We build assembly lines for makers of small electrical goods. Each line needs an enclosed gantry screwdriving cell that stands in the pallet line and closes housings by itself.

1. We need 60 cells a year, built to order. This is a middle-priced product.
2. The first housing is 160 x 110 x 30 mm, with M2.5 x 6 cross-recess screws supplied loose. Later housings may have screws anywhere in a 240 x 240 mm area centred on the pallet.
3. Each screw takes 4 s at most, fetching included, at 0.5 N·m. It passes only if torque and depth are both confirmed.
4. The vertical carriage is rated for 5 kg. Speeds are 500 mm/s level and 250 mm/s vertical.
5. The bit returns to a taught point within 0.2 mm.
6. Line pallets are 300 mm long, 293 mm wide and 8 mm thick, and weigh up to 10 kg loaded. They enter at the left, undersides 819.5 mm above the floor, at 10 m/min. Empties go back at 541.5 mm and 15 m/min, up to 300 N at once. Supply one pallet with each cell.
7. With doors shut the cell fits a floor area of 1.1 x 1.1 m and is under 2.25 m high, signal lamp included.
8. It weighs under 200 kg. Two people roll it into place, where it must then stand firm.
9. Supplies are 230 V single phase, 650 W at most, and air at 0.6 MPa.
10. Nobody may reach the moving head while it runs. Operators work from the front and fitters also from the rear. Safety functions meet ISO 13849-1, PL d, and nothing drops when power fails.
11. It runs two shifts a day in a dry hall.
12. Our shop mills, turns, saws, cuts and bends sheet, welds and assembles. Regular suppliers mould plastics and rubber, cast, forge, extrude, cut gears, harden, plate, paint and build electronics.

---

**What the brief asks of the machine**

1. Time. The longest trip, from screw presenter to the far corner of the 240 mm area, is 279 mm in Y. At 500 mm/s and 3 m/s² it takes 279/500 + 0.5/3 = 0.72 s; I allow 0.75 s. An M2.5 x 6 screw has 6/0.45 = 13.3 turns, or 0.8 s at 1,000 rpm. With two trips and four short strokes of 0.3 s, a screw takes 3.5 s.
2. Moving mass, estimated. The head and Z carriage weigh 2.3 kg, the X carriage with its Z body 3.5 kg, and the bridge 8.5 kg. With 5 kg of payload, X moves 10.8 kg and Y moves 19.3 kg.

**Moving the bridge, not the pallet**

3. A fixed bridge with a pallet shuttle would save one guide. It would have to take 10 kg off the line and carry it over a 240 mm range, so the pallet stays and the bridge moves.
4. Strokes are 400 mm in X, 300 mm in Y and 100 mm in Z. The bit covers 182 mm left and 218 mm right of the pallet's middle, 133 mm to the front and 167 mm to the rear. The presenter's pick point lies 8 mm inside the rear limit.
5. The beam is an 84 mm wide channel standing on edge, 684 mm between supports. Its section has about 814,000 mm⁴, so 106 N at mid-span bends it 106 x 684³/(48 x 69,000 x 814,000) = 0.013 mm. Laid flat, it would bend about 0.15 mm. The open channel twists more: 5 kg at the bit, 143 mm in front of its back, turns it by 3,500 x 342/(26,000 x 29,000) = 0.0016. That is 0.5 mm at full reach, 310 mm below the beam's middle. It is steady, so teaching each point takes it out.
6. Only the right Y module is driven. A second motor would need synchronising. The price is that the left end lags while accelerating, by an estimated 0.2 to 0.4 mm, and recovers at rest, where screws are driven.

**Drives**

| Axis | Need | Provided |
|---|---|---|
| Y | 19.3 x 3 = 58 N, plus friction | 80 N, 160 N peak |
| X | 10.8 x 3 = 32 N, plus friction | 80 N, 160 N peak |
| Z | 7.3 x (9.8 + 3) = 93 N | 200 N, 600 N peak |
| Return belt | 300 N x 0.3 = 90 N | 3 N·m / 25 mm = 120 N |
| Spindle | 0.5 N·m | 0.5 N·m, clutch to 1.2 N·m |

7. X and Y use 15 mm HTD 3M belts on 24-tooth pulleys. Driven directly, 160 N would need 160 x 0.072/2π = 1.8 N·m, more than the 1.2 N·m stepper has. A 4:1 planetary gearbox cuts that to 0.46 N·m at 1,670 rpm. A 10 mm lead screw would need 3,000 rpm, where a stepper has little torque left. The gearbox takes 420 N across its shaft.
8. Each X or Y carriage runs on two sealed blocks on a 15 mm rail. A dust cover passes between the carriage's wings.
9. Z has a 12 x 10 ball screw between two 12 mm rails. The screw runs back under load, so its motor has a spring brake. The motor hangs over the beam and drives by a 1:1 belt, which keeps its weight back from the head.

**Picking and driving one screw**

10. Blowing screws through a tube would save the trip to the presenter, but needs an escapement and jaws round the nose. At 3.5 s the trip is affordable, so vacuum picks each screw into a sprung sleeve. Suction on the sleeve's collar is π/4 x (8² - 5.2²) x 0.08 = 2.3 N; its spring holds it out with 4.1 N.
11. A twin-rod cylinder feeds the driver 50 mm through a spring with 10 mm of float, so the bit follows the screw. The spring presses with 34 N at the start and 26 N at the seat.
12. The clutch reports torque, an inductive sensor reports depth and a vacuum switch reports a picked screw.

**Pallets**

13. Two 20 mm belts on one driven shaft carry the pallet evenly. A pin stops it, then two tapered pins enter hardened bushes, one round and one slotted. Guides leave 1 mm each side, while the tapers catch 2.5 mm of error.
14. The pallet stays on its belts. Lifting it would give a firmer height, but needs a lift for 10 kg and its own supports.
15. The return belt is 280 mm wide between sides 308 mm apart. The pallets overhang it, so everything between the sides stays below its top.

**Frame and guarding**

16. The frame is bolted 40 mm slotted profile, with 40 x 80 front posts. A welded frame would need machining after welding. A 12 mm aluminium deck carries gantry, track and presenter.
17. Smoked acrylic panes and four hinged doors close the hood. Stop buttons and coded door switches act through a two-channel relay, which removes drive torque, opens two contactors in series and vents the air.
18. Castors roll the cell; levelling feet then lift them 4 mm clear.

**Making 60 a year**

- Profile bars: sawn, with end threads and key holes made in jigs.
- Module channels: extruded 6063, about 124 m a year, with rail seats milled afterwards. Milling the channel from solid would waste most of the bar.
- Carriages, brackets and head parts: 6061 milled, mostly in two set-ups, with inside corners sized for ordinary cutters.
- Deck and corner plates: laser-cut, then drilled in jigs.
- Fascias, boxes and guards: 1.2 mm steel for the most part, laser-cut, bent and powder coated; flanges stop short of shared corners.
- Locating pins: 16MnCr5, case-hardened and ground. Grinding is on neither your shop's list nor your suppliers', so a source has to be found.
- Bought: motors, guides, ball screw, belts, cylinders, driver, presenter, hinges, switches and electrical units.

**Cables and air**

- Leads rise through a sealed entry plate in the deck; those for the beam and head go on through the drag chains, at 55 mm radius. The driver's lead loops over the head.
- Air passes a shut-off valve, regulator and dump valve on the rear sill.

**Assembly and service**

1. Join the side frames with the long rails; add corner plates, castors and feet.
2. Slide in the return conveyor, built on the bench.
3. Fit the control box, then the deck with risers, lifts and presenter.
4. Set the track, then the lower hood.
5. Dowel the right Y module. Run the beam along to set the left one parallel, then tighten it.
6. Add Z unit, head and chains, then upper hood, panes and doors.
7. Wire, test the stop circuit and teach.

The clamp of the Y belt is reached through ports in the module wall, so that belt is changed with the head left on. For the X belt, the Z motor and its plate come off first.

**Check against the brief**

The model doesn't yet include the changes needed before release: it still lacks the gates, the locks on doors and gates, the monitored dump valve, the yoke's spring and the magnetised bit.

- Screw area 240 x 240 mm: met; 266 mm in the tighter direction.
- 4 s a screw: 3.5 s calculated to the farthest corner; settling and vacuum build-up must fit in the other 0.5 s, to be tested.
- 0.5 N·m, with torque and depth confirmed: provided, to be tested. Depth is measured from the head, so errors in belt and pallet height and the beam's twist enter it. The sensor switches with the screw's head 0.3 mm from its seat, so these errors must be added up against that before release.
- 5 kg, 500 and 250 mm/s: to be tested. The force sums leave room, but the motors' torque at speed isn't proven until it is checked on their makers' curves.
- Return within 0.2 mm: to be tested. The risers are only 20 mm thick along Y and flex at peak thrust, so the head must settle first.
- Pallet heights: met, 819.5 and 541.5 mm. Conveyor loads and speeds: to be tested. The return belt's bed is 1.2 mm sheet, and its last 165 mm are held at one end only, so its sag under 300 N has to be worked out first.
- Floor area: met, 964 x 956 mm over conveyor ends, handles and air gauge. Height: met, 2,008 mm.
- Mass: 157 kg estimated, to be weighed.
- Rolling and standing firm: four castors of 90 kg and four feet are provided, to be tested.
- Access from front and rear: met, with two doors at each. One pallet is included.
- 650 W: rated outputs total 350 + 200 + 40 = 590 W, leaving 60 W, which losses at full load could exceed; to be measured. Before that, the loads that run together must be added up, and the drives' current limited if they pass 650 W.
- Air: met; the cell works at 0.5 MPa.
- No reach to the head: missed at the pallet openings, 410 mm wide and 189 mm high. Tunnels within the floor area would be too short for an arm's reach of 850 mm, so before release each opening needs an interlocked gate, shut whenever the head can move. An open gate must stop only the head, since the track has to run then, and mustn't fall when power fails.
- PL d: to be validated. The single dump valve isn't monitored, so venting can't reach PL d; a monitored double valve must replace it. X and Y have no brake and coast after a stop, so stopping time must be measured. Before release, doors and gates need locks that hold without power and open only after that time, which makes operators wait at each opening.
- Nothing drops: missed. The brake holds Z, but without power the air is vented. The driver's slide can then sink by up to 50 mm, and a screw held by vacuum falls. Before release the feed cylinder's yoke needs a spring that carries the slide's weight, and the bit must be magnetised and tested with the screws, which have to be of magnetic steel, not A2 stainless; the buyer has still to be asked.
- Two shifts: to be tested. The float spring works at about 550 to 820 MPa on every screw, so it goes on life test first.
- Price: not costed; bought parts and shop hours have to be priced before release.

design.py (build123d, millimetres) builds the pieces and their assembly, and ends with product, the parts list, where each made piece names the folder of its shop programs. Its other words: bodies: what moves as one, the first standing still; joins: how the copies of a body hold; joints: a tree, each at 0 in the pose drawn; stops: copies that meet at the end of a range; couples: gears, screws, belts and cables; springs: their two ends; cables: drawn only; order: each copy with the way it comes from, and how far; show: about six seconds of the product at work; slings: cloth or cord fast to two bodies; carries: the load of its use; yearly: how many are made in a year; spec: the ratings, loads, sizes and flows of such a product; drives: what moves each axis; tools: tool points with their payload. Part 1 of 6:

FILE: design.py
"""Enclosed inline screwdriving cell: a three-axis gantry with a vacuum pick-up head over a pallet track."""

import math
from collections import defaultdict, namedtuple
from contextlib import contextmanager
from itertools import product as combinations

from build123d import *


UP, DOWN, LEFT, RIGHT, FRONT, BACK = (0, 0, 1), (0, 0, -1), (-1, 0, 0), (1, 0, 0), (0, -1, 0), (0, 1, 0)
SIDES = (-1, 1)
STANDING, HANGING = (Align.CENTER, Align.CENTER, Align.MIN), (Align.CENTER, Align.CENTER, Align.MAX)


def grid(xs, ys, zs=0):
    """All points with these coordinates; each is one number or several."""
    return list(combinations(*(v if isinstance(v, (tuple, list)) else (v,) for v in (xs, ys, zs))))


def pair(half, middle=0):
    return (middle - half, middle + half)


def row(count, pitch, middle=0):
    return [middle + (k - (count - 1) / 2) * pitch for k in range(count)]


def moved(points, x=0, y=0, z=0):
    return [(p[0] + x, p[1] + y, p[2] + z) for p in points]


# ---------------------------------------------------------------- standard parts
PITCH = {3: 0.5, 4: 0.7, 5: 0.8, 6: 1, 8: 1.25, 12: 1.75, 16: 2}
CLEARANCE = {3: 3.4, 4: 4.5, 5: 5.5, 6: 6.6, 8: 9}
COUNTERBORE = {3: 6.2, 4: 7.8, 5: 9.5, 6: 11}
CAP, BUTTON, FLAT, SET, HEX = "Cap screw", "Button screw", "Countersunk screw", "Set screw", "Hexagon screw"
STANDARD = {CAP: "ISO4762", BUTTON: "ISO7380", FLAT: "ISO10642", SET: "ISO4026", HEX: "ISO4017"}
CAP_HEAD = {3: (5.5, 3, 2.5), 4: (7, 4, 3), 5: (8.5, 5, 4), 6: (10, 6, 5), 8: (13, 8, 6)}  # diameter, height, key
BUTTON_HEAD = {3: (5.7, 1.65, 2), 4: (7.6, 2.2, 2.5), 5: (9.5, 2.75, 3), 6: (10.5, 3.3, 4), 8: (14, 4.4, 5)}
FLAT_HEAD = 2.24  # times the thread
NUT = {3: (5.5, 2.4), 4: (7, 3.2), 5: (8, 4.7), 6: (10, 5.2), 12: (18, 10.8)}  # across flats, height
SCREW_LENGTHS = (6, 8, 10, 12, 16, 20, 25)
BEARING = {"688": (8, 16, 5), "698": (8, 19, 6), "6001": (12, 28, 8), "7900": (10, 22, 6)}
PRESS, TIGHT = 0.04, 0.02  # interference of pressed spigots; of dowels and bearings
STANDOFF_L = 26
SMALL_DOWEL, DOWEL, LIFT_DOWEL = (4, 12), (6, 16), (8, 60)  # ISO 2338: diameter, length
DOWEL_SLOT_TRAVEL, DOWEL_SLOT_PLAY, DOWEL_SLOT_DEPTH = 2, 0.03, SMALL_DOWEL[1] / 2 + 1  # for the second dowel of a pair: room along and across it
LEAD_IN = 0.4  # at the mouth of a seat
E_CLIP_GROOVE, E_CLIP_D, E_CLIP_T = 6, 12, 0.7  # DIN 6799

# Slotted profiles: size, slot opening, lip, half the room behind it, slot depth, wall, corner radius, core thread, key hole
Series = namedtuple("Series", "size slot lip room depth wall corner thread key")
P40 = Series(40, 8.2, 4, 10.5, 13, 1.6, 3, 8, 7)
P30 = Series(30, 8.2, 2.2, 8.3, 9, 1.6, 2, 8, 7)
P25 = Series(25, 6.2, 1.8, 6, 8, 1.4, 1.5, 5, 4.5)
WEB = 1.4  # the slots' flanks stand back from the diagonals by this
HAMMER_NUT = {40: (19, 7.8, 5, 2.2), 30: (16, 7.8, 4.2, 1.6), 25: (10, 5.8, 3.1, 1.3)}  # length, width, body, neck
END_SCREW = {8: 20, 5: 12}  # length, by core thread
Bracket = namedtuple("Bracket", "leg width wall hole thread")
FRAME_BRACKET, SMALL_BRACKET = Bracket(40, 35, 5, 25, 6), Bracket(24, 28, 3, 15, 5)

# Ball guides: rail width, height, hole pitch, thread, counterbore depth; block top, underside, width, length, holes along, across, depth
Guide = namedtuple("Guide", "width height pitch thread sink top gap block_w block_l along across deep")
GUIDE15 = Guide(15, 15, 60, 4, 5.3, 28, 4.3, 34, 61.4, 26, 26, 5)
GUIDE12 = Guide(12, 8, 25, 3, 4.5, 13, 3, 27, 45.4, 20, 20, 3.5)
GUIDE9 = Guide(9, 6.5, 20, 3, 3.5, 10, 2, 20, 39.9, 16, 15, 3)

# Toothed belts, HTD: pitch, pulley teeth, pitch line to land, to back, tooth depth; pulley flange, its thickness, hub, its length, bore
Toothed = namedtuple("Toothed", "pitch teeth land back depth flange flange_t hub hub_l bore")
HTD3 = Toothed(3, 24, 0.38, 0.8, 1.15, 26, 1.2, 16, 7.5, 8)
AXIS_PULLEY = HTD3._replace(hub=22, bore=12)
HTD5 = Toothed(5, 20, 0.57, 1.17, 1.95, 36, 1.5, 23, 8, 12)
BELT_PLAY = 1.3  # between a belt and its pulley's flanges

# NEMA 23 steppers
MOTOR_SIDE, MOTOR_BOLTS, MOTOR_PILOT, MOTOR_FLANGE, MOTOR_SHAFT = 56.4, 47.14, 38.1, 5, 21
MOTOR_L, BRAKE_L, ENCODER_L = 56, 28, 16
MOTOR_HOLES = grid(pair(MOTOR_BOLTS / 2), pair(MOTOR_BOLTS / 2))
SHAFT_FLAT = 0.5

# Planetary gearheads of X and Y, whose own ball bearings carry the belts' pull
GEARHEAD_RATIO, GEARHEAD_D, GEARHEAD_L, GEARHEAD_ADAPTER, GEARHEAD_PILOT, GEARHEAD_SHAFT = 4, 52, 53, 12, 32, 30
GEARHEAD_HOLES = grid(pair(20), 0) + grid(0, pair(20))

# Cable gland and bulkhead union, M16 x 1.5: bore, length outside and inside the wall
GLAND_D, GLAND_PITCH, GLAND_HOLE, GLAND_FLATS, GLAND_NUT_T = 16, 1.5, 16.5, 20, 5
CABLE_GLAND, AIR_UNION, LINE_SOCKET = (6, 22, 8), (8, 11, 22), (9, 13, 10)

# ---------------------------------------------------------------- base
WIDTH, DEPTH, ROOF = 900, 840, 1625
POST = P40.size
POST_X, POST_Y = (WIDTH - POST) / 2, (DEPTH - POST) / 2  # centres of the corner posts
INNER_X, INNER_Y = POST_X - POST / 2, POST_Y - POST / 2
BASE_Z, DECK_Z, DECK_T = 100, 705, 12
DECK_UNDER = DECK_Z - DECK_T
BOTTOM_RAIL_Z, MID_RAIL_Z, DECK_RAIL_Z = BASE_Z + POST / 2, 465, DECK_UNDER - POST
SIDE_FROM = POST - INNER_Y  # rear face of the double front posts
MID_POST_Y, BEARER_X = 180, 230
SIDE_L, MID_POST_L = INNER_Y - SIDE_FROM, DECK_RAIL_Z - POST - BASE_Z - POST
BEARER_L = MID_POST_Y - POST / 2 - SIDE_FROM

CORNER_PLATE = (80, 180, 10)  # measured inward from the frame's corner
CORNER_SCREWS = [(30, 0), (50, 0), (0, 145)]
CASTOR_AT, CASTOR_BOLTS, CASTOR_PLATE, CASTOR_WHEEL, CASTOR_H, CASTOR_TRAIL = (20, 100), 48, 2.5, 65, 86, 25
CASTOR_TURN = {(-1, -1): BACK, (1, -1): LEFT, (1, 1): RIGHT, (-1, 1): BACK}
BOSS_D, BOSS_H, BOSS_SPIGOT, BOSS_PRESS = 36, 28, 20, 0.06
FOOT_D, FOOT_H, FOOT_STUD = 70, 36, 50

# ---------------------------------------------------------------- hood
POST_FOOT_T, POST_FOOT_TAIL, POST_FOOT_SCREW = 12, 18, 42
HOOD_Z = DECK_Z + POST_FOOT_T
SILL_Z, HOOD_RAIL_Z, TOP_RAIL_Z, CROSS_RAIL_Y = 905, 1405, ROOF - POST / 2, -165
NUT_PORT_D, NUT_PORT_IN = 11, 25  # bores in the outer slots of sills and lintels, from their ends
PANE_T, PANE_GAP, GASKET_T = 5, 1, 0.7  # thickness; gap to the frame; rubber behind its edge
PANE_BLOCK, PANE_SCREW = 20, 15  # a mounting block's thickness; its screw from the profile's face
PANE_X = POST_X + PANE_BLOCK / 2  # inner face of the lower side panes
SIDE_PANE_TOP = HOOD_RAIL_Z - POST / 2
SIDE_SCREW_Y, SIDE_SCREW_Z, SIDE_FOOT_Y = row(3, 290), row(3, 282, 1047), (-310, 210)
WINDOW_Y, WINDOW_TOP, WINDOW_R = (-270, 140), 894, 15  # where the pallets pass
ROOF_SCREW_X, ROOF_SCREW_Y = pair(240), pair(220)
Glazing = namedtuple("Glazing", "width height bite series")  # clear opening; depth in the slots
UPPER_PANE = Glazing(2 * INNER_Y, TOP_RAIL_Z - HOOD_RAIL_Z - POST, 12, P40)

DOOR_BAR, DOOR_GAP, DOOR_CAP = P25.size, 2, 2
DOOR_Z = (SILL_Z + TOP_RAIL_Z) / 2
DOOR_Y = (DOOR_BAR - DEPTH) / 2
STILE_L = TOP_RAIL_Z - SILL_Z - POST - 2 * (DOOR_GAP + DOOR_CAP)
HINGE_STILE_X, MEETING_STILE_X = INNER_X - DOOR_GAP - DOOR_BAR / 2, (DOOR_GAP + DOOR_BAR) / 2
DOOR_RAIL_L, DOOR_RAIL_RISE = HINGE_STILE_X - MEETING_STILE_X - DOOR_BAR, (STILE_L - DOOR_BAR) / 2
DOOR_PANE = Glazing(DOOR_RAIL_L, STILE_L - 2 * DOOR_BAR, 7, P25)
HINGE_X, HINGE_RISE, HINGE_H, HINGE_T, HINGE_SCREWS = INNER_X - DOOR_GAP / 2, 170, 48, 5, pair(11)
HANDLE_L, HANDLE_FOOT, HANDLE_BASE = 106, 20, 8
HANDLE_SCREWS = grid(0, pair((HANDLE_L - HANDLE_FOOT) / 2), HANDLE_BASE)
CATCH_X, CATCH_W, CATCH_T, STRIKE_T = 36, 36, 4, 3
CATCH_RISE = DOOR_Z - DOOR_RAIL_RISE - SILL_Z

SHEET_T, SHEET_R = 1.2, 1.2  # panels and guards: thickness, inside bend radius
FASCIA_H, FASCIA_FLANGE, FASCIA_STEP_X = SILL_Z - POST / 2 - DECK_Z, 30, -130
FASCIA_X = INNER_X - 0.5
FASCIA_SCREW = POST / 2  # behind the face, in line with the sill's slot
BUTTON_PANEL_Y = -POST_Y + P40.slot / 2 - SHEET_T  # its top edge bears on the rear lip of the sill's slot
BUTTON_PANEL_SCREW_X, FRONT_FASCIA_SCREW_X, REAR_FASCIA_SCREW_X = pair(100, -270), row(3, 230, 140), row(4, 220)
BUTTON_X, STOP_X, BUTTON_Z, BUTTON_HOLE = row(3, 50, -305), -183, 802, 22.3  # IEC 60947-5-1 mounting hole
STOP_GUARD_D, STOP_GUARD_T = 76, 2

TOWER_D, TOWER_POLE, TOWER_POLE_H, TOWER_BASE_H, TOWER_TIER, TOWER_RING = 50, 20, 186, 80, 28, 4
TOWER_PLATE_T, TOWER_PITCH, TOWER_SCREWS = 8, 1.5, [(-45, 0, 0), (0, -45, 0)]
TOWER_LEAD = (402, 362)  # where its lead passes the roof
PENDANT_Y, PENDANT_T, PENDANT_W, PENDANT_H, PENDANT_LOW, STRAP_H, STRAP_T = -292, 40, 66, 190, 107, 14, 1.5
STRAP_SCREWS, STRAP_OPENING = pair(10, 56), 48

# ---------------------------------------------------------------- return conveyor
LINE_Y = -50  # middle of both conveyors
CONVEYOR_X, CONVEYOR_HALF = (-457, 325), 154  # ends of the side profiles; half the room between them
ROLLER_Z, ROLLER_D, ROLLER_L, ROLLER_CROWN, ROLLER_TAPER = MID_RAIL_Z + POST / 2 + P30.size, 50, 286, 0.5, 60
TAIL_X, HEAD_X = -440, 450
STUB_D, STUB_IN, STUB_COLLAR = BEARING["6001"][0], 30, 1
FLAT_BELT_T, RETURN_BELT_W = 1.5, 280
BEARING_PLATE_T, BEARING_PLATE_H = 10, 48
TAIL_NOSE, TAIL_END, TAIL_STEP_X, TAIL_STEP, JACK_THREAD_L = -18, 55, 28, 4, 18
TAIL_SCREWS = grid(42, BEARING_PLATE_T - TAIL_STEP, pair(P30.size / 2))
TAKE_UP_T, TAKE_UP_STEP, JACK_AT = 14, 6, (BEARING_PLATE_T / 2, 18)  # the step leaves the tail plate 5 to move
TAKE_UP_EAR_H, TAKE_UP_EAR_R = BEARING_PLATE_H, 4.5  # the ear stays below the pallets, which overhang the belt
TAKE_UP_SCREWS = grid(-TAKE_UP_T, -P30.size / 2, pair(P30.size / 2))
HEAD_SCREWS = grid((-180, -140), BEARING_PLATE_T, pair(P30.size / 2))
BED_X, BED_TONGUE, BED_FLANGE, BED_SCREW_X = (-290, 250), 415, 20, row(3, 230, -20)
GEARMOTOR_AT, GEARMOTOR_SIDE, GEARMOTOR_OFFSET, GEARMOTOR_SHAFT = (-60, 0, -80), 90, -18, 32  # from the head roller
GEARMOTOR_HOLES = grid(pair(36.75, GEARMOTOR_AT[0] + GEARMOTOR_OFFSET), 0, pair(36.75, GEARMOTOR_AT[2]))
GEARMOTOR_HEAD, GEARMOTOR_BOSS = 68, (36, 4)  # 5GN gearhead with the motor's flange; its bearing boss
GEARMOTOR_SLOT, GEARMOTOR_SLIDE = 7.2, (-2, 4)  # its bolts' slots, and its way in them
DRIVE_CENTRES, DRIVE_BELT_W = math.hypot(GEARMOTOR_AT[0], GEARMOTOR_AT[2]), 9
DRIVE_GUARD_X, DRIVE_GUARD_Z = (-123, 38), (-123, 22)
DRIVE_GUARD_POSTS = [(-112, 0, -23), (-52, 0, -23), (15, 0, -95)]
CONTROLLER_AT, CONTROLLER_LEG, CONTROLLER_CUT, CONTROLLER_BOLTS = (-28, 0, -177), (64, 104), (53, 81), 90
CONTROLLER_WINDOW = (16, 64), pair(38)  # in the cover's sides
CONTROLLER_COVER, CONTROLLER_COVER_DROP, CONTROLLER_COVER_SCREW_Z, CONTROLLER_KNOB = (115, 98), 4, pair(25), (0, -4, 14)

# ---------------------------------------------------------------- pallet track
LANE_Y, LANE_Z, LANE_L = pair(135, LINE_Y), 792, 760
TRACK_WHEEL_W, TRACK_BELT_W, TRACK_SHAFT_D, WEAR_STRIP_T = 21.4, 20, 8, 1
TRACK_WHEEL_D = 2 * (P25.size + WEAR_STRIP_T)
TRACK_HUB_D, TRACK_HUB_L = 24, 10
TRACK_HUB_MIDDLE = (TRACK_WHEEL_W + TRACK_HUB_L) / 2
TIE_X, TIE_L = pair(290), LANE_Y[1] - LANE_Y[0] - P25.size
TRACK_TOP = LANE_Z + TRACK_WHEEL_D / 2 + FLAT_BELT_T
FORK_L, FORK_W, FORK_H, FORK_BASE, FORK_GAP, FORK_AXLE, FORK_R = 65, 34, 46, 8, 24, 40, 6.5
BUSH_D, BUSH_L, BUSH_FLANGE, BUSH_FLANGE_T = 12, 8, 16, 2  # ISO 2795 flanged bush
DRIVE_GAP = (-13, 13 + TRACK_HUB_L)  # between the cheeks of a drive end
TRACK_WHEEL_X = LANE_L / 2 + FORK_AXLE
TRACK_SHAFT_Y = (LANE_Y[0] - 20, 118)
LEG_X, LEG_W, LEG_T, LEG_FOOT, LEG_HOLES, LEG_BOLT, LEG_SLOT = pair(340), 40, 3, 34, pair(10), 23, 4
GUIDE_T, GUIDE_Z, GUIDE_SCREW_X = 2, (4, 33.5), row(3, 330)  # heights from the lane's middle
FLARE_X, FLARE_L, FLARE_ANGLE, LIP_L, LIP_W, LIP_GAP = 346, 32, 10, 320, 10, 1  # the guides' lead-ins, and their lips over the pallet
TRACK_MOTOR_Y, TRACK_MOTOR_D, TRACK_MOTOR_L, TRACK_MOTOR_BOLTS = 140, 36, 108, pair(14)
COUPLING_D, COUPLING_L, COUPLING_SCREWS = 25, 24, pair(8)
PALLET, PALLET_NEST, PALLET_WINDOW_X = (300, 293, 8), 2, pair(118)
WORK, WORK_SCREWS, WORK_SINK = (160, 110, 30), grid(pair(65), pair(40)), 3
LIFT_SIDE, LIFT_L, LIFT_ROD, LIFT_STROKE, LIFT_STAND_H = 35, 47, 6, 10, 45  # compact cylinders 20 x 10
LIFT_BOLTS = [(-11, -11, 0), (11, 11, 0)]
LIFT_REEDS = [(2 - LIFT_SIDE / 2, -5, 18), (2 - LIFT_SIDE / 2, 5, 28)]  # drawn in, driven out
STOP_PIN_D, LOCATOR_D, LIFT_PIN_H, LOCATOR_CONE = 16, 10, 15, 4
STOP_RELIEF = 0.5  # the locators draw the pallet back from the stop by this
LOCATOR_BUSHES, LOCATOR_SLOT = (15, 18), 2  # a round bush, and one that is slotted toward it
LOCATOR_Y = pair(85)  # from the pallet's middle
Lift = namedtuple("Lift", "x y pin facing")  # facing: the side of its ports
LIFTS = {  # in the order of their valves
    "front locator": Lift(0, LINE_Y + LOCATOR_Y[0], "Locating pin", BACK),
    "stop": Lift(PALLET[0] / 2 + STOP_RELIEF + STOP_PIN_D / 2, LINE_Y, "Stop pin", BACK),
    "rear locator": Lift(0, LINE_Y + LOCATOR_Y[1], "Locating pin", FRONT),
}
PALLET_SENSOR_X, PALLET_SENSOR_T, IDLER_AXLE_L = 120, 12, 32

# ---------------------------------------------------------------- belt modules: x along, y across, z up from the underside
MODULE_W, MODULE_FLOOR, MODULE_WALL, MODULE_WALL_H, MODULE_H = 84, 10, 4, 35, 58
RAIL_Y, RAIL_SEAT, RAIL_SEAT_W = -20, 9, 15.2
CARRIAGE_L, CARRIAGE_T, WING_W, BLOCK_X = 130, 10, 10, pair(32)
CARRIAGE_Z = RAIL_SEAT + GUIDE15.top
WING_Y, WING_INNER_X, WING_OUTER_X = pair((MODULE_W - WING_W) / 2), pair(11), pair(32)
COVER_W, COVER_T, COVER_LIP, COVER_Z, COVER_SCREW_Y = 60, 2, 6, 53, pair(18)
END_PLATE_T, END_SCREW_Y, MOUNT_Y = 8, pair(26), pair(33)
BELT_Y, BELT_Z, BELT_W, MOTOR_SINK, MOTOR_POCKET = 12, 24, 15, 4, 54
PULLEY_R = HTD3.pitch * HTD3.teeth / (2 * math.pi)
IDLER_R = BEARING["698"][1] / 2 + HTD3.land + HTD3.depth  # the belt's pitch radius there
IDLER_Y, IDLER_IN = BELT_Y + PULLEY_R - IDLER_R, 42  # the clamped run lies parallel to the rail
IDLER_FORK_X, IDLER_FORK_W, IDLER_FORK_H, IDLER_CHEEK, IDLER_THROAT = (-30, 9), 18, 28, 4, -14
IDLER_STACK = 3 * BEARING["698"][2]
CLAMP_L, CLAMP_W, CLAMP_UNDER, CLAMP_PLATE_T, CLAMP_BITE, CLAMP_SQUEEZE = 50, 10, 11, 4, 1.2, 0.2
CLAMP_GAP = HTD3.back + HTD3.land - CLAMP_SQUEEZE  # the channel that the belt's back is squeezed in
CLAMP_Y = BELT_Y + PULLEY_R + HTD3.back - CLAMP_SQUEEZE  # the channel's floor
CLAMP_SCREWS = grid(pair(20.5), CLAMP_Y + CLAMP_W, pair(10, BELT_Z))
CLAMP_PORT_D, CLAMP_NOTCH_L = 6.5, 54  # the clamp's screws are reached through the module's wall
CLAMP_NOTCH_Z = CLAMP_SCREWS[1][2] - 3.5
CLAMP_HANGERS = grid(pair(9), CLAMP_Y + CLAMP_W / 2 - 1, CARRIAGE_Z)
END_STOP, END_STOP_Y, END_STOP_BOLTS = (30, 20, 38), -24, (7, 19)
BUMPER_D, BUMPER_L, BUMPER_STUD, BUMPER_Z = 15, 15, 10, CARRIAGE_Z + CARRIAGE_T / 2 - MODULE_FLOOR
OVERTRAVEL, TRIP = 15, 2  # from the end of the working stroke to the bumper, and to where the sensor there trips
VANE_X, VANE_Y, VANE_L, VANE_DROP, VANE_FOOT, VANE_SCREWS = 54, 31.5, 16, 20, 13, grid(pair(4), -9)
SENSOR_EARS, SENSOR_EAR_T, SENSOR_LEAD_X = pair(9), 2.5, -22
Module = namedtuple("Module", "name stroke start end motor pose")  # all from mid-stroke
Y_MODULE = Module("Y", 300, -382, 285, 243, -37)
X_MODULE = Module("X", 400, -370, 370, 291, 35)
Y_X, Y_MID, Y_Z = 342, 90, 958  # the two Y modules
RISER, RISER_Y, RISER_BOLTS, RISER_WINDOW = (80, 20, Y_Z - DECK_Z), (-255, 250), pair(25), (36, 160)
BEAM_FOOT_L, BEAM_FOOT_T, UPRIGHT, UPRIGHT_Y, UPRIGHT_BOLTS, UPRIGHT_FOOT_BOLTS = 120, 12, (44, 16, 87.5), 20, pair(16), pair(7.5)
UPRIGHT_SINK = 3  # the groove that keys an upright to its foot
CAR_Y = Y_MID + Y_MODULE.pose
BEAM_FOOT_Z = Y_Z + MODULE_H
BEAM_Y, BEAM_Z = CAR_Y + UPRIGHT_Y, BEAM_FOOT_Z + BEAM_FOOT_T + MODULE_W / 2

# Drag chains
CHAIN_W, CHAIN_H, CHAIN_SIDE, CHAIN_BAR, CHAIN_R, CHAIN_LINK, CHAIN_END, CHAIN_BOLTS = 34, 20, 3, 2, 55, 20, 30, pair(8)
TRAY_T, TRAY_LIP = 1.5, 22
Chain = namedtuple("Chain", "bend moving fixed")  # where the bend's centre and the two ends lie along the axis
Y_CHAIN, Y_CHAIN_X = Chain(10, CAR_Y + BEAM_FOOT_L / 2, 165), Y_X + (MODULE_W + CHAIN_W) / 2 + 2
X_CHAIN, X_CHAIN_Y = Chain(-50, 100, 160), BEAM_Y + 36
Y_TRAY_Z = BEAM_FOOT_Z + BEAM_FOOT_T - 2 * CHAIN_R
X_TRAY_Z = BEAM_FOOT_Z + BEAM_FOOT_T + UPRIGHT[2] + TRAY_T
Y_TRAY_SCREW_Z = Y_TRAY_Z - 14

# ---------------------------------------------------------------- Z unit and head: x across, y up from the beam's middle, z forward from the wings
Z_STROKE, Z_OVERTRAVEL, Z_TRIP, Z_LEAD, Z_SCREW_D, Z_SCREW_Z = 100, 3, 0.5, 10, 12, 23.5
Z_BODY_W, Z_BODY_Y, Z_FLOOR, Z_CHANNEL, Z_SHOULDER = 78, (-90, 136), 8, 44, 26
Z_RAIL_X, Z_RAIL_L, Z_RAIL_Y, Z_BLOCK_Y = pair(29), 155, 17, 66
Z_BUMPER_T, Z_HOUSING_T, Z_HOUSING_D, Z_PLATE_T = 6, 15, 38, 6
Z_SHIM_T, Z_NIP = 0.3, 0.03  # the shim under the fixed bearings is picked so that their outer rings stand this much proud
Z_NUT_D, Z_NUT_FLANGE, Z_NUT_FLANGE_T, Z_NUT_FLATS, Z_NUT_BOLTS = 24, 40, 10, 30, pair(11.3)
NUT_BLOCK_W, NUT_BLOCK_L = 42, 28
NUT_BLOCK_Y = Z_BODY_Y[1] - Z_BUMPER_T - Z_OVERTRAVEL - NUT_BLOCK_L  # its lower face
NUT_BLOCK_SCREWS = grid(pair(17), pair(7, NUT_BLOCK_Y + NUT_BLOCK_L / 2))
STEADY_W, STEADY_T, STEADY_BOLTS = 30, 12, pair(10.5)
STEADY_Y = NUT_BLOCK_Y - Z_NUT_FLANGE_T - Z_STROKE - Z_OVERTRAVEL - Z_BUMPER_T  # its upper face
Z_PLATE_Y = Z_BODY_Y[1] + Z_HOUSING_T
Z_TOP_LONG, Z_TOP_SHORT = grid(pair(30.5), Z_PLATE_Y, 13), grid(pair(30.5), Z_PLATE_Y, 31)
Z_CENTRES, Z_BELT_W, Z_PULLEY_Y = 55.5, 9, Z_PLATE_Y + 8
Z_MOTOR_Z = Z_SCREW_Z - Z_CENTRES
Z_GUARD_W, Z_GUARD_Z, Z_GUARD_POSTS = 44, (-63, 38.4), grid(0, Z_PLATE_Y + Z_PLATE_T, (3, -56))
Z_CHAIN_Z = BEAM_Y - MODULE_H - X_CHAIN_Y
Z_SENSOR_X, Z_SENSOR_Y, Z_FLAG_D, Z_FLAG_L = -30, (117, -75), 3, 12  # home at the top, limit below
Z_FLAGS = grid(Z_SENSOR_X, (Z_SENSOR_Y[0] - Z_FLAG_D / 2 - Z_TRIP, Z_SENSOR_Y[1] + Z_FLAG_D / 2 + Z_TRIP + Z_STROKE))
HEAD_PLATE_X, HEAD_PLATE_Y, HEAD_PLATE_T, HEAD_EAR = (-44, 48), (-56, 177), 8, (75, 50, 128)
HEAD_Z = Z_SHOULDER + GUIDE12.top + HEAD_PLATE_T  # front face of the Z carriage
FEED_STROKE, FEED_X, FEED_Y, FEED_BODY, FEED_YOKE, FEED_SINK = 50, -5, 75, (54, 102, 21), 8, 8  # twin-rod cylinder 16 x 50
FEED_SCREWS = grid(pair(20, FEED_X), FEED_Y + 13)
FEED_PORT_Y, REED_Y = (FEED_Y + 26, FEED_Y + 92), pair(FEED_STROKE / 2, FEED_Y + 60)
SLIDE_RAIL_X, SLIDE_RAIL_Y, SLIDE_RAIL_L, SLIDE_BLOCK_Y = 35, 17.5, 115, 37
FLOAT, FLOAT_X, FLOAT_Z, FLOAT_PIN_D, FLOAT_PIN_L, LUG_W, LUG_H = 10, -8, 77, 6, 40, 24, 8
ARM_Y = FEED_Y - FEED_YOKE / 2
LUG_Y = ARM_Y - FLOAT_PIN_L
LUG_BOLTS = pair(8, FLOAT_X)
SLIDE_X, SLIDE_Y, SLIDE_T, TONGUE_W = (-20, 57), (-65, FEED_Y - FEED_YOKE - FLOAT), 8, 28
SLIDE_NOTCH_Y = -46  # room for a spanner at the depth screw
SLIDE_Z = HEAD_Z + GUIDE9.top + SLIDE_T  # front face of the slide plate
BIT_X, BIT_Z, BIT_D, BIT_Y = 18, 85, 4, (-160, -53)
DRIVER_D, DRIVER_Y, CHUCK_L, CHUCK_SCREW_Z = 24, (-45, 103), 20, -14
SADDLE_Y, SADDLE_W, SADDLE_GAP, SADDLE_CAP, SADDLE_BOLTS = (-43, -27), 42, 1, 15, pair(16.5, BIT_X)
NOSE_Y, NOSE_W, NOSE_FRONT, NOSE_PORT_Y, NOSE_CAP_T = (-125, -95), 24, 95, -104, 1.5
NOSE_SCREWS, NOSE_CAP_BOLTS = grid(pair(7, BIT_X), -110), pair(8, BIT_X)
SLEEVE_COLLAR, SLEEVE_COLLAR_L, SLEEVE_D, SLEEVE_L, SLEEVE_BORE, SLEEVE_TRAVEL = 8, 8, 6.6, 40, 5.2, 8  # for an ISO 7045 M2.5 head
SLEEVE_ROOM, SLEEVE_ROOM_D, BIT_BUSH_D, BIT_BUSH_L = 25, 7.2, 6, 5  # sintered bush 4 x 6 x 5
FLOAT_SPRING = dict(wire=1, outer=9, active_coils=14, free_length=48, fitted_length=FLOAT_PIN_L - LUG_H)
SLEEVE_SPRING = dict(wire=0.6, outer=6.6, active_coils=9, free_length=23, fitted_length=SLEEVE_ROOM - SLEEVE_COLLAR_L)  # 4.1 N as fitted, against 2.3 N of suction on the collar
DEPTH_STOP_X, DEPTH_STOP_Y, DEPTH_STOP_T, DEPTH_STOP_BOLTS, DEPTH_SCREW = (22, 61), (-54, -44), 9.5, (26.5, 34.5), (42.5, 52)
DOG_X, DOG_Y, DOG_T = pair(8, 48.5), pair(4, 12.5), 9.5  # steel block under the slide, for depth screw and depth sensor
DOG_SCREWS = grid(pair(4, sum(DOG_X) / 2), sum(DOG_Y) / 2)
DEPTH_SENSOR_X, DEPTH_SENSOR_D, DEPTH_SENSOR_L, DEPTH_SENSOR_GAP = 53.5, 6.5, 30, 0.7  # it switches at 3, with the screw's head 0.3 from its seat
GAUGE_AT, GAUGE_SIDE, FILTER_AT = (58, 110), 30, (66, 62)
FILTER_L, FILTER_AXIS, TUBE_FORK_X, TUBE_FORK_L = 42, 12, pair(4.5), 18
GAUGE_SCREWS = [(GAUGE_AT[0] - 4, GAUGE_AT[1] - 10, 0), (GAUGE_AT[0] + 10, GAUGE_AT[1] + 10, 0)]

# ---------------------------------------------------------------- on the deck
FEEDER_AT, FEEDER, FEEDER_BOLTS, PICK_Y, PICK_H = (130, 194), (126, 180, 140), grid(pair(45), pair(65)), 109, 150
VALVES_AT, VALVES_BOLTS, VALVE_X, VALVE_PORT_Z, MANIFOLD_H = (-30, 320), grid(pair(62), 0), row(5, 21), (6, 16), 22
REGULATOR_OUT, REGULATOR_DROP, REGULATOR_PORTS = 40, 70, (-68, 74)  # the air service unit hangs outside, on the rear sill
REGULATOR_AT = (-310, DEPTH / 2 + REGULATOR_OUT, SILL_Z - REGULATOR_DROP)
REGULATOR_BOLTS, DUMP_BOLT = grid(pair(28), -REGULATOR_OUT, REGULATOR_DROP), [(51, -REGULATOR_OUT, REGULATOR_DROP)]
AIR_INLET, DUMP_OUTLET = (200, 0, REGULATOR_AT[2] - DECK_Z), (160, 0, 155)  # in the rear fascia: air, and the dump valve's lead
SENSOR_BOX_AT, SENSOR_BOX, SENSOR_BOX_BOLTS, SENSOR_BOX_PORTS = (290, LINE_Y), (30, 150, 18), grid(0, pair(67)), row(8, 15)
DECK_HOLE_AT, DECK_HOLE_D, GROMMET_D = (372, 300), 63, 50
ENTRY_RINGS = {6.5: [7] * 3, 16: [5] * 6 + [4] * 4, 24.5: [3] * 13}  # the leads through the deck, by the radius on which they stand
ENTRIES = [(d, r * math.cos(2 * math.pi * k / len(ds)), r * math.sin(2 * math.pi * k / len(ds))) for r, ds in ENTRY_RINGS.items() for k, d in enumerate(ds)]
DECK_SCREWS = grid(row(3, 300), pair(POST_Y)) + grid(pair(POST_X), (-150, 280))
EARTH_AT = (270, 350)

# ---------------------------------------------------------------- control box
BOX_Y, BOX_Z = MID_POST_Y + POST / 2, (BASE_Z + POST + SHEET_T, DECK_UNDER - 1)
BOX_OUTLET = (350, BOX_Y, 430)  # for the conveyor's lead
BOX_GROMMET, BOX_SIDE_SCREW_Y, BOX_RAIL_SCREW_X = (357, 192), (240, 340), row(3, 270, -20)
BOX_FLOOR_FLANGE, BOX_FLOOR_SCREW_X = 30, pair(370)
INLET_AT, INLET_CUT = (290, 260), (28, 48)
LINE_SOCKETS = grid(INNER_X, INLET_AT[0], (380, 430))  # to the stations before and after
BOX_EARTH, COVER_EARTH = (INNER_X - SHEET_T, INLET_AT[0], INLET_AT[1] - 60), (300, 0, 300)
COVER_SHEET, COVER_SCREW_Z = (1, BASE_Z + 8, DECK_RAIL_Z - 8), row(3, 190, 375)  # rear cover: thickness, from, to
FAN_AT, FAN_SIDE, FAN_BOLTS, VENT_X, VENT_Z = (250, 500), 120, 105, row(12, 14, -250), (200, 270)
PANEL_X, PANEL_TOP, PANEL_T, PANEL_STAND, PANEL_FOOT_X = (-330, 290), 600, 4, 12, pair(200, -20)
PANEL_Y = BOX_Y + SHEET_T + PANEL_STAND + PANEL_T  # its rear face, which carries the units
Unit = namedtuple("Unit", "width height depth at")  # footprint, depth and places (x, z) on the mounting panel
UNITS = {
    "Motion controller": Unit(160, 100, 36, [(180, 540)]),
    "Driver controller": Unit(90, 100, 50, [(-220, 540)]),
    "Track drive": Unit(60, 100, 36, [(-125, 540)]),
    "Stepper drive": Unit(34, 118, 76, [(x, 385) for x in row(3, 55, 210)]),
    "Drive supply": Unit(215, 115, 30, [(15, 385)]),
    "Logic supply": Unit(215, 115, 30, [(-215, 385)]),
    "Line filter": Unit(50, 85, 40, [(230, 215)]),
}
UNIT_EAR, UNIT_EAR_T = 9, 2
DIN_AT, DIN_L, DIN_H, DIN_SCREW_X = (-80, 215), 400, 7.5, pair(190)
DIN_UNITS = {"Breaker": (36, 85, 70, [70]), "Contactor": (45, 78, 80, [10, -50]), "Safety relay": (45, 99, 112, [-100]), "Terminal row": (130, 48, 42, [-190])}  # width, height, depth, places
BOARD_AT, BOARD, BOARD_STAND, BOARD_SOCKET = (-10, 540), (140, 80, 1.6), 10, 7
BOARD_HOLES = grid(pair(65), pair(35))
BOARD_TERMINALS = [(-50, 31), (5, 31), (-52, -31), (-19, -31), (20, -31), (50, -31)]  # supply, signals, feeder, valves, line, track drive
PANEL_EARTH, LUG_T, LOCK_WASHER_T = (160, 175), 1, 0.6


# ================================================================ sketches
def outline(*corners):
    """A polygon; a third number rounds that corner."""
    with BuildSketch() as shape:
        Polygon(*[c[:2] for c in corners], align=None)
        for x, y, radius in (c for c in corners if len(c) > 2):
            fillet(shape.vertices().sort_by_distance((x, y, 0))[0], radius)
    return shape.sketch


def panel(xs, ys, radius=0):
    """A rectangle between these edges."""
    with BuildSketch() as shape:
        with Locations((sum(xs) / 2, sum(ys) / 2)):
            size = abs(xs[1] - xs[0]), abs(ys[1] - ys[0])
            RectangleRounded(*size, radius) if radius else Rectangle(*size)
    return shape.sketch


def slots(width, travel, points, turn=0):
    """Slots along x, or turned from it, that let a screw shift by travel."""
    with BuildSketch() as shape:
        with Locations(*points):
            SlotCenterToCenter(travel, width, rotation=turn)
    return shape.sketch


def folded(points, t=SHEET_T, r=SHEET_R):
    """Section of a sheet with square bends: the points run along one face, the metal lies on their left."""
    ways = [(Vector(b) - Vector(a)).normalized() for a, b in zip(points, points[1:])]
    lefts = [Vector(-w.Y, w.X) * t for w in ways]
    near, far = [points[0]], [tuple(Vector(points[0]) + lefts[0])[:2]]
    for k, point in enumerate(points[1:-1]):
        outside = ways[k].cross(ways[k + 1]).Z > 0
        near.append((*point, r + t if outside else r))
        far.append((*tuple(Vector(point) + lefts[k] + lefts[k + 1])[:2], r if outside else r + t))
    return outline(*near, points[-1], tuple(Vector(points[-1]) + lefts[-1])[:2], *far[::-1])


def profile_section(series, cells=1):
    """A slotted profile of one or two cells; the long side lies along y."""
    half, mouth, floor = series.size / 2, series.slot / 2, series.size / 2 - series.depth
    flank = [(mouth, half), (mouth, half - series.lip), (series.room, half - series.lip), (series.room, series.room + WEB), (floor - WEB, floor)]
    slot = outline(*flank[::-1], *[(-u, v) for u, v in flank])
    inner, outer = series.room + series.wall, half - series.wall
    centres = row(cells, series.size)
    with BuildSketch() as section:
        RectangleRounded(series.size, cells * series.size, series.corner)
        with Locations(*[Location((0, y), turn) for y in centres for turn in (90, 270)], Location((0, centres[-1])), Location((0, centres[0]), 180)):
            add(slot, mode=Mode.SUBTRACT)
        with Locations(*[(0, y) for y in centres]):
            Circle(tap_drill(series.thread) / 2, mode=Mode.SUBTRACT)
        with Locations(*grid(pair((inner + outer) / 2), pair(centres[-1] + (inner + outer) / 2))):
            Rectangle(outer - inner, outer - inner, mode=Mode.SUBTRACT)
        if cells == 2:
            quarter = [(outer, half - inner), (inner - WEB, half - inner), (floor - WEB, half - floor)]
            right = [(u, -v) for u, v in quarter[::-1]] + quarter
            Polygon(*right, *[(-u, -v) for u, v in right], align=None, mode=Mode.SUBTRACT)
    return section.sketch


def rail_section(guide, play=0):
    """A ball rail with its two tracks, across and up."""
    half, top, track = guide.width / 2 + play, guide.height + play, guide.width / 10
    side = [(half, 0), (half, 0.7 * guide.height - track), (half - track, 0.7 * guide.height), (half, 0.7 * guide.height + track), (half, top)]
    return outline(*side, *[(-u, v) for u, v in side[::-1]])


def band(inside, thickness, centres):
    """A flat belt round two wheels of one size."""
    with BuildSketch() as loop:
        SlotCenterToCenter(centres, inside + 2 * thickness)
        SlotCenterToCenter(centres, inside, mode=Mode.SUBTRACT)
    return loop.sketch


def hairpin(chain, height):
    """Side view of a drag chain: the bend's centre at the origin, both runs toward +x."""
    with BuildSketch() as side:
        Circle(CHAIN_R + height / 2)
        Circle(CHAIN_R - height / 2, mode=Mode.SUBTRACT)
        Rectangle(2 * CHAIN_R, 4 * CHAIN_R, align=(Align.MIN, Align.CENTER), mode=Mode.SUBTRACT)
        for level, end in ((-CHAIN_R, chain.fixed), (CHAIN_R, chain.moving)):
            with Locations((0, level)):
                Rectangle(end - chain.bend, height, align=(Align.MIN, Align.CENTER))
    return side.sketch


# ================================================================ features, used inside BuildPart; "way" points out of the face that is drilled
def tap_drill(d):
    return round(d - PITCH[d] + 0.01, 1)


def along_x(sketch, xs, mode=Mode.ADD):
    extrude(Plane.YZ.offset(xs[0]) * sketch, amount=xs[1] - xs[0], dir=RIGHT, mode=mode)


def along_y(sketch, ys, mode=Mode.ADD):
    extrude(Plane.XZ.offset(-ys[0]) * sketch, amount=ys[1] - ys[0], dir=BACK, mode=mode)


def along_z(sketch, zs, mode=Mode.ADD):
    extrude(Plane.XY.offset(zs[0]) * sketch, amount=zs[1] - zs[0], dir=UP, mode=mode)


def block(xs, ys, zs, mode=Mode.ADD):
    with Locations(tuple(sum(span) / 2 for span in (xs, ys, zs))):
        Box(*(abs(b - a) for a, b in (xs, ys, zs)), mode=mode)


def bosses(d, way, points, height):
    with Locations(*[Plane(p, z_dir=way) for p in points]):
        Cylinder(d / 2, height, align=STANDING)


def turned(*points):
    """A body of revolution about z from (radius, z) points; a third number rounds that corner."""
    revolve(Plane.XZ * outline(*points), Axis.Z)


def drilled(d, way, points, depth):
    with Locations(*[Plane(p, z_dir=way) for p in points]):
        Cylinder(d / 2, depth, align=HANGING, mode=Mode.SUBTRACT)


def coned(d, way, points, small):
    with Locations(*[Plane(p, z_dir=way) for p in points]):
        Cone(small / 2, d / 2, (d - small) / 2, align=HANGING, mode=Mode.SUBTRACT)


def threaded(d, way, points, depth):
    """A thread through a wall, or in a profile's core."""
    drilled(d, way, points, depth)


def reamed(d, way, points, depth):
    """A hole that fits, H7: reamed, or bored if it is large."""
    drilled(d, way, points, depth)


def seat(d, way, points, depth):
    """A fit with a lead-in."""
    reamed(d, way, points, depth)
    coned(d + 2 * LEAD_IN, way, points, d)


def dowel_hole(dowel, way, points):
    """Blind and tight, for half of a dowel."""
    d, length = dowel
    reamed(d - TIGHT, way, points, length / 2)
    drilled(d - 0.2, way, points, length / 2 + 1)


def dowel_seats(hole, slot, depth):
    """In an underside, for a carriage's two dowels: a round seat places the piece, and a blind slot that points at it keeps the piece square."""
    width, turn = SMALL_DOWEL[0] + DOWEL_SLOT_PLAY, math.degrees(math.atan2(slot[1] - hole[1], slot[0] - hole[0]))
    seat(SMALL_DOWEL[0], DOWN, [hole], depth)
    along_z(slots(width, DOWEL_SLOT_TRAVEL, [slot], turn), (0, DOWEL_SLOT_DEPTH), Mode.SUBTRACT)
    extrude(slots(width + 2 * LEAD_IN, DOWEL_SLOT_TRAVEL, [slot], turn), amount=LEAD_IN, taper=45, mode=Mode.SUBTRACT)


def tapped(d, way, points, depth):
    """A blind thread, drilled on for the tap's lead."""
    threaded(d, way, points, depth)
    drilled(tap_drill(d), way, points, depth + round(3 * PITCH[d]))


def cleared(d, way, points, depth):
    drilled(CLEARANCE[d], way, points, depth)


def counterbored(d, way, points, depth, sink=None):
    cleared(d, way, points, depth)
    drilled(COUNTERBORE[d], way, points, sink or d + 0.2)


def countersunk(d, way, points, depth):
    cleared(d, way, points, depth)
    coned(FLAT_HEAD * d, way, points, CLEARANCE[d])


def hex_socket(key, top, depth):
    with BuildSketch() as socket:
        RegularPolygon(key / 2, 6, major_radius=False)
    along_z(socket.sketch, (top - depth, top), Mode.SUBTRACT)


def at_z(points, z):
    return [(p[0], p[1], z) for p in points]


def at_y(points, y):
    return [(p[0], y, p[2]) for p in points]


# ================================================================ fasteners and bearings
def make_screw(kind, d, length):
    lead = PITCH[d] / 2
    shank = [(0, -length), (d / 2 - lead, -length), (d / 2, lead - length)]
    with BuildPart() as screw:
        if kind == CAP:
            head, top, key = CAP_HEAD[d]
            turned(*shank, (d / 2, 0), (head / 2, 0), (head / 2, 0.9 * top), (head / 2 - 0.1 * top, top), (0, top))
        elif kind == BUTTON:
            head, top, key = BUTTON_HEAD[d]
            with BuildLine(Plane.XZ) as side:
                Polyline((0.22 * head, top), (0, top), *shank, (d / 2, 0), (head / 2, 0), (head / 2, 0.15 * top))
                RadiusArc((0.22 * head, top), (head / 2, 0.15 * top), 0.6 * head)
            revolve(Face(side.wire()), Axis.Z)
        elif kind == FLAT:
            top, key = 0, BUTTON_HEAD[d][2]
            turned(*shank, (d / 2, (1 - FLAT_HEAD) * d / 2), (FLAT_HEAD * d / 2, 0), (0, 0))
        else:
            top, key = 0, d / 2
            turned(*shank, (d / 2, 0), (0, 0))
        hex_socket(key, top, 0.4 * d)
    return screw.part


def make_hexagon_screw(d, length):
    with BuildPart() as screw:
        with BuildSketch():
            RegularPolygon(NUT[d][0] / 2, 6, major_radius=False)
        extrude(amount=0.7 * d)
        bosses(d, DOWN, [(0, 0, 0)], length)
    return screw.part


def make_hammer_nut(size, d):
    length, width, body, neck = HAMMER_NUT[size]
    with BuildPart() as nut:
        along_x(outline((-length / 2, 0), (-length / 2, -body / 2), (body / 2 - length / 2, -body), (length / 2 - body / 2, -body), (length / 2, -body / 2), (length / 2, 0)), pair(width / 2))
        for half, zs, mode in ((length / 2, (-body, 0), Mode.INTERSECT), (width / 2, (0, neck), Mode.ADD)):  # two round corners let it turn one way
            along_z(outline((-width / 2, -half, 0.45 * width), (width / 2, -half), (width / 2, half, 0.45 * width), (-width / 2, half)), zs, mode)
        drilled(d, UP, [(0, 0, neck)], neck + body)
    return nut.part


def make_nut(d):
    flats, height = NUT[d]
    with BuildPart() as nut:
        with BuildSketch():
            RegularPolygon(flats / 2, 6, major_radius=False)
            Circle(d / 2, mode=Mode.SUBTRACT)
        extrude(amount=height)
    return nut.part


def make_standoff(d, length):
    """Hexagon standoff with a stud below and a thread above."""
    with BuildPart() as post:
        with BuildSketch():
            RegularPolygon(CAP_HEAD[d][0] / 2, 6, major_radius=False)
        extrude(amount=length)
        bosses(d, DOWN, [(0, 0, 0)], d + 1)
        drilled(d, UP, [(0, 0, length)], 2.5 * d)
    return post.part


def make_ring(bore, outside, length):
    """Spacers, dowels, plain rings and springs as fitted."""
    with BuildPart() as ring:
        Cylinder(outside / 2, length, align=STANDING)
        if bore:
            Hole(bore / 2)
    return ring.part


def make_bearing_ring(number, outer):
    bore, outside, width = BEARING[number]
    split = (bore + 0.32 * (outside - bore)) / 2
    with BuildPart() as ring:
        if outer:
            race = outside / 2 - 0.14 * (outside - bore)  # the seals lie a little below the faces
            turned((split + 0.1, 0.3), (race, 0.3), (race, 0), (outside / 2, 0), (outside / 2, width), (race, width), (race, width - 0.3), (split + 0.1, width - 0.3))
        else:
            turned((bore / 2, 0), (split, 0), (split, width), (bore / 2, width))
    return ring.part

def make_e_clip():
    with BuildPart() as clip:
        with BuildSketch():
            Circle(E_CLIP_D / 2)
            Circle(E_CLIP_GROOVE / 2, mode=Mode.SUBTRACT)
            Polygon((0, 2.6), (2, 2.6), (6, 4), (6, -4), (2, -2.6), (0, -2.6), align=None, mode=Mode.SUBTRACT)
        extrude(amount=E_CLIP_T)
    return clip.part


def make_bracket(size):
    """Die-cast corner bracket with a gusset at each side."""
    with BuildPart() as bracket:
        along_y(outline((0, 0), (size.leg, 0), (size.leg, size.wall), (size.wall, size.leg), (0, size.leg)), pair(size.width / 2))
        block((size.wall, size.leg), pair(size.width / 2 - 3), (size.wall, size.leg), Mode.SUBTRACT)
        cleared(size.thread, UP, [(size.hole, 0, size.wall)], size.wall)
        cleared(size.thread, RIGHT, [(size.wall, 0, size.hole)], size.wall)
    return bracket.part


def make_end_cap(series, thickness):
    with BuildPart() as cap:
        along_z(panel(pair(series.size / 2), pair(series.size / 2), series.corner), (0, thickness))
        bosses(tap_drill(series.thread) + 2 * PRESS, DOWN, [(0, 0, 0)], series.thread + 2)
    return cap.part


def make_grommet(d, wall):
    """Flanged liner for a cable hole, snapped into a wall."""
    with BuildPart() as liner:
        turned((d / 2 - 2, -wall - 3), (d / 2 - 0.6, -wall - 3), (d / 2 + 0.4, -wall), (d / 2 - 0.1, -wall), (d / 2 - 0.1, 0), (d / 2 + 5, 0), (d / 2 + 4, 2), (d / 2 - 2, 2))
    return liner.part


def make_entry_plate():
    """Closes the deck over the control box: each lead is pushed through a membrane that grips it."""
    liner = make_grommet(DECK_HOLE_D, DECK_T)
    with BuildPart() as plate:
        add(liner)
        bosses(DECK_HOLE_D - 4, UP, [(0, 0, -2)], 4)
        for d, x, y in ENTRIES:
            drilled(d, UP, [(x, y, 2)], 4)
    return plate.part


# ================================================================ frame
def slotted_bar(series, length, cells=1, threads=(), keys_x=(), keys_y=()):
    """A length of profile along z: threads at the ends named by their z, key holes for the end screws of the bars that meet it."""
    with BuildPart() as bar:
        extrude(profile_section(series, cells), amount=length)
        for z in threads:
            threaded(series.thread, UP if z else DOWN, grid(0, row(cells, series.size), z), END_SCREW[series.thread])
        if keys_x:
            drilled(series.key, RIGHT, [(series.size / 2, y, z) for y, z in keys_x], series.size)
        if keys_y:
            drilled(series.key, BACK, grid(0, cells * series.size / 2, keys_y), cells * series.size)
    return bar.part


def rail_bar(series, length, cells=1, **keys):
    return slotted_bar(series, length, cells, threads=(0, length), **keys)


BASE_JOINTS = [z - BASE_Z for z in (BOTTOM_RAIL_Z, *pair(POST / 2, DECK_RAIL_Z))]


def make_front_post():
    keys_x = [(-POST / 2, z) for z in BASE_JOINTS] + [(POST / 2, MID_RAIL_Z - BASE_Z)]
    return slotted_bar(P40, DECK_UNDER - BASE_Z, 2, keys_x=keys_x, keys_y=BASE_JOINTS + [MID_RAIL_Z - BASE_Z])


def make_rear_post():
    return slotted_bar(P40, DECK_UNDER - BASE_Z, keys_x=[(0, z) for z in BASE_JOINTS], keys_y=BASE_JOINTS)


def make_middle_post():
    return rail_bar(P40, MID_POST_L, keys_y=[MID_RAIL_Z - BASE_Z - POST])


def make_long_rail():
    return rail_bar(P40, 2 * INNER_X)


def make_doorway_rail():
    """Sill or lintel; slot nuts go in by the two bores in its outer face."""
    bar = rail_bar(P40, 2 * INNER_X)
    with BuildPart() as rail:
        add(bar)
        drilled(NUT_PORT_D, LEFT, grid(-POST / 2, 0, pair(INNER_X - NUT_PORT_IN, INNER_X)), P40.lip + 1)
    return rail.part


def make_conveyor_rail():
    return rail_bar(P40, 2 * INNER_X, keys_x=[(0, INNER_X + BEARER_X)])


def make_conveyor_bearer():
    return rail_bar(P40, BEARER_L)


def make_bottom_side_rail():
    return rail_bar(P40, SIDE_L, keys_y=[MID_POST_Y - SIDE_FROM])


def make_long_deck_rail():
    return rail_bar(P40, 2 * INNER_X, 2)


def make_side_deck_rail():
    return rail_bar(P40, SIDE_L, 2, keys_y=[MID_POST_Y - SIDE_FROM])


def make_hood_post():
    keys_x = [(0, z - HOOD_Z) for z in (SILL_Z, TOP_RAIL_Z)]
    return slotted_bar(P40, ROOF - HOOD_Z, threads=[0], keys_x=keys_x, keys_y=[z - HOOD_Z for z in (HOOD_RAIL_Z, TOP_RAIL_Z)])


def make_hood_top_rail():
    return rail_bar(P40, 2 * INNER_Y)


def make_hood_middle_rail():
    return rail_bar(P40, 2 * INNER_Y, keys_x=[(0, INNER_Y + CROSS_RAIL_Y)])


def make_door_stile():
    return slotted_bar(P25, STILE_L, keys_x=[(0, z) for z in pair(DOOR_RAIL_RISE, STILE_L / 2)])


def make_door_rail():
    return rail_bar(P25, DOOR_RAIL_L)


def make_corner_plate():
    width, length, t = CORNER_PLATE
    with BuildPart() as plate:
        along_z(panel((-POST / 2, width - POST / 2), (-POST / 2, length - POST / 2), 3), pair(t / 2))
        reamed(BOSS_SPIGOT, UP, [(0, 0, t / 2)], t)
        cleared(6, UP, at_z(CORNER_SCREWS, t / 2), t)
        threaded(6, UP, grid(pair(CASTOR_BOLTS / 2, CASTOR_AT[0]), pair(CASTOR_BOLTS / 2, CASTOR_AT[1]), t / 2), t)
    return plate.part


BOSS_PROFILE = [(BOSS_D / 2 - 1, -BOSS_H), (BOSS_D / 2, 1 - BOSS_H), (BOSS_D / 2, 0), ((BOSS_SPIGOT + BOSS_PRESS) / 2, 0), ((BOSS_SPIGOT + BOSS_PRESS) / 2, 8), (BOSS_SPIGOT / 2 - 1, 9)]


def make_foot_boss():
    with BuildPart() as boss:
        turned((0, -BOSS_H), *BOSS_PROFILE, (0, BOSS_PROFILE[-1][1]))
        Hole(12 / 2)  # M12 for the levelling foot
    return boss.part


def make_foot_stud():
    with BuildPart() as stud:
        with BuildSketch():
            RegularPolygon(17 / 2, 6, major_radius=False)
        extrude(amount=-9)
        bosses(12, UP, [(0, 0, -24)], 24 + FOOT_STUD)
    return stud.part


def make_foot_base():
    with BuildPart() as base:
        turned((0, -FOOT_H), (FOOT_D / 2, -FOOT_H), (FOOT_D / 2, 9 - FOOT_H, 5), (13, 21 - FOOT_H, 6), (6, 21 - FOOT_H), (6, -24), (0, -24))
    return base.part


def make_castor_fork():
    """Plate and fork; the wheel trails at +x."""
    axle = CASTOR_WHEEL / 2 - CASTOR_H
    with BuildPart() as fork:
        along_z(panel(pair(30), pair(30), 5), (-CASTOR_PLATE, 0))
        cleared(6, UP, grid(pair(CASTOR_BOLTS / 2), pair(CASTOR_BOLTS / 2)), CASTOR_PLATE)
        bosses(40, DOWN, [(0, 0, -CASTOR_PLATE)], 12)
        leg = outline((-13, -13), (CASTOR_TRAIL - 8, axle - 7, 5), (CASTOR_TRAIL + 9, axle - 7, 5), (CASTOR_TRAIL + 4, -26), (13, -13))
        for side in SIDES:
            along_y(leg, pair(1, side * 14))
        drilled(8, FRONT, [(CASTOR_TRAIL, -15, axle)], 30)
    return fork.part


def make_castor_axle():
    head = [(4, 15), (7, 15), (7, 18, 2), (0, 18)]
    with BuildPart() as axle:
        turned(*[(p[0], -p[1], *p[2:]) for p in head[::-1]], *head)
    return axle.part


def make_castor_wheel():
    with BuildPart() as wheel:
        turned((4.05, -12.5), (CASTOR_WHEEL / 2, -12.5, 6), (CASTOR_WHEEL / 2, 12.5, 6), (4.05, 12.5))
    return wheel.part


# Holes in the deck, by what they fix
RISER_SCREWS = [(x + dx, y, 0) for x in pair(Y_X) for dx in RISER_BOLTS for y in RISER_Y]
POST_FOOT_SCREWS = grid(pair(POST_X), pair(POST_Y - POST_FOOT_SCREW))
LEG_SCREWS = [(x + dx, y + side * (P25.size / 2 + LEG_BOLT), 0) for x in LEG_X for dx in LEG_HOLES for side, y in zip(SIDES, LANE_Y)]
TRACK_MOTOR_SCREWS = grid(pair(10, TRACK_WHEEL_X), TRACK_MOTOR_Y - LEG_T + LEG_BOLT)
LIFT_SCREWS = [p for lift in LIFTS.values() for p in moved(LIFT_BOLTS, lift.x, lift.y)]
BUTTON_PANEL_SCREWS = grid(BUTTON_PANEL_SCREW_X, BUTTON_PANEL_Y + FASCIA_SCREW)
FASCIA_SCREWS = BUTTON_PANEL_SCREWS + grid(FRONT_FASCIA_SCREW_X, -POST_Y) + grid(REAR_FASCIA_SCREW_X, POST_Y)
PANE_FOOT_SCREWS = [(x, y + dy, 0) for x in pair(POST_X) for y in SIDE_FOOT_Y for dy in pair(11)]
UNIT_SCREWS = moved(VALVES_BOLTS, *VALVES_AT) + moved(SENSOR_BOX_BOLTS, *SENSOR_BOX_AT)
RISER_PLACES = grid(pair(Y_X), RISER_Y)


def make_deck():
    with BuildPart() as deck:
        along_z(panel(pair(WIDTH / 2), pair(DEPTH / 2), P40.corner), (-DECK_T, 0))
        drilled(DECK_HOLE_D, UP, [DECK_HOLE_AT], DECK_T)
        seat(DOWEL[0], UP, RISER_PLACES, DECK_T)
        seat(LIFT_DOWEL[0], UP, [(lift.x, lift.y, 0) for lift in LIFTS.values()], DECK_T)
        countersunk(6, UP, DECK_SCREWS, DECK_T)
        cleared(8, UP, RISER_SCREWS, DECK_T)
        cleared(5, UP, LIFT_SCREWS, DECK_T)
        cleared(4, UP, moved(FEEDER_BOLTS, *FEEDER_AT), DECK_T)
        threaded(8, UP, POST_FOOT_SCREWS, DECK_T)
        threaded(5, UP, LEG_SCREWS + TRACK_MOTOR_SCREWS + FASCIA_SCREWS + PANE_FOOT_SCREWS + UNIT_SCREWS + [EARTH_AT], DECK_T)
    return deck.part


# ================================================================ hood
def make_post_foot():
    half, tail, end = POST / 2, POST_FOOT_TAIL / 2, POST_FOOT_SCREW + 12
    with BuildPart() as foot:
        side = [(half, -half, P40.corner), (half, half, 1), (tail, half, 1), (tail, end, 3)]
        along_z(outline(*side, *[(-x, y, r) for x, y, r in side[::-1]]), (0, POST_FOOT_T))
        countersunk(8, DOWN, [(0, 0, 0)], POST_FOOT_T)
        cleared(8, UP, [(0, POST_FOOT_SCREW, POST_FOOT_T)], POST_FOOT_T)
    return foot.part


def slot_pane(glazing):
    with BuildPart() as pane:
        Box(glazing.width + 2 * glazing.bite, glazing.height + 2 * glazing.bite, PANE_T)
    return pane.part


def make_upper_pane():
    return slot_pane(UPPER_PANE)


def make_door_pane():
    return slot_pane(DOOR_PANE)


def make_gasket(glazing):
    """U strip round the edge of a pane, which fills the slot."""
    width, height, bite, series = glazing
    with BuildPart() as strip:
        Box(width + 2 * (bite + GASKET_T), height + 2 * (bite + GASKET_T), series.slot)
        Box(width + 2 * bite, height + 2 * bite, PANE_T, mode=Mode.SUBTRACT)
        Box(width, height, series.slot, mode=Mode.SUBTRACT)
    return strip.part


SIDE_PANE_SCREWS = grid(0, SIDE_SCREW_Y, SIDE_PANE_TOP - PANE_SCREW) + grid(0, pair(INNER_Y - PANE_SCREW), SIDE_SCREW_Z) + grid(0, SIDE_FOOT_Y, DECK_Z + PANE_SCREW)
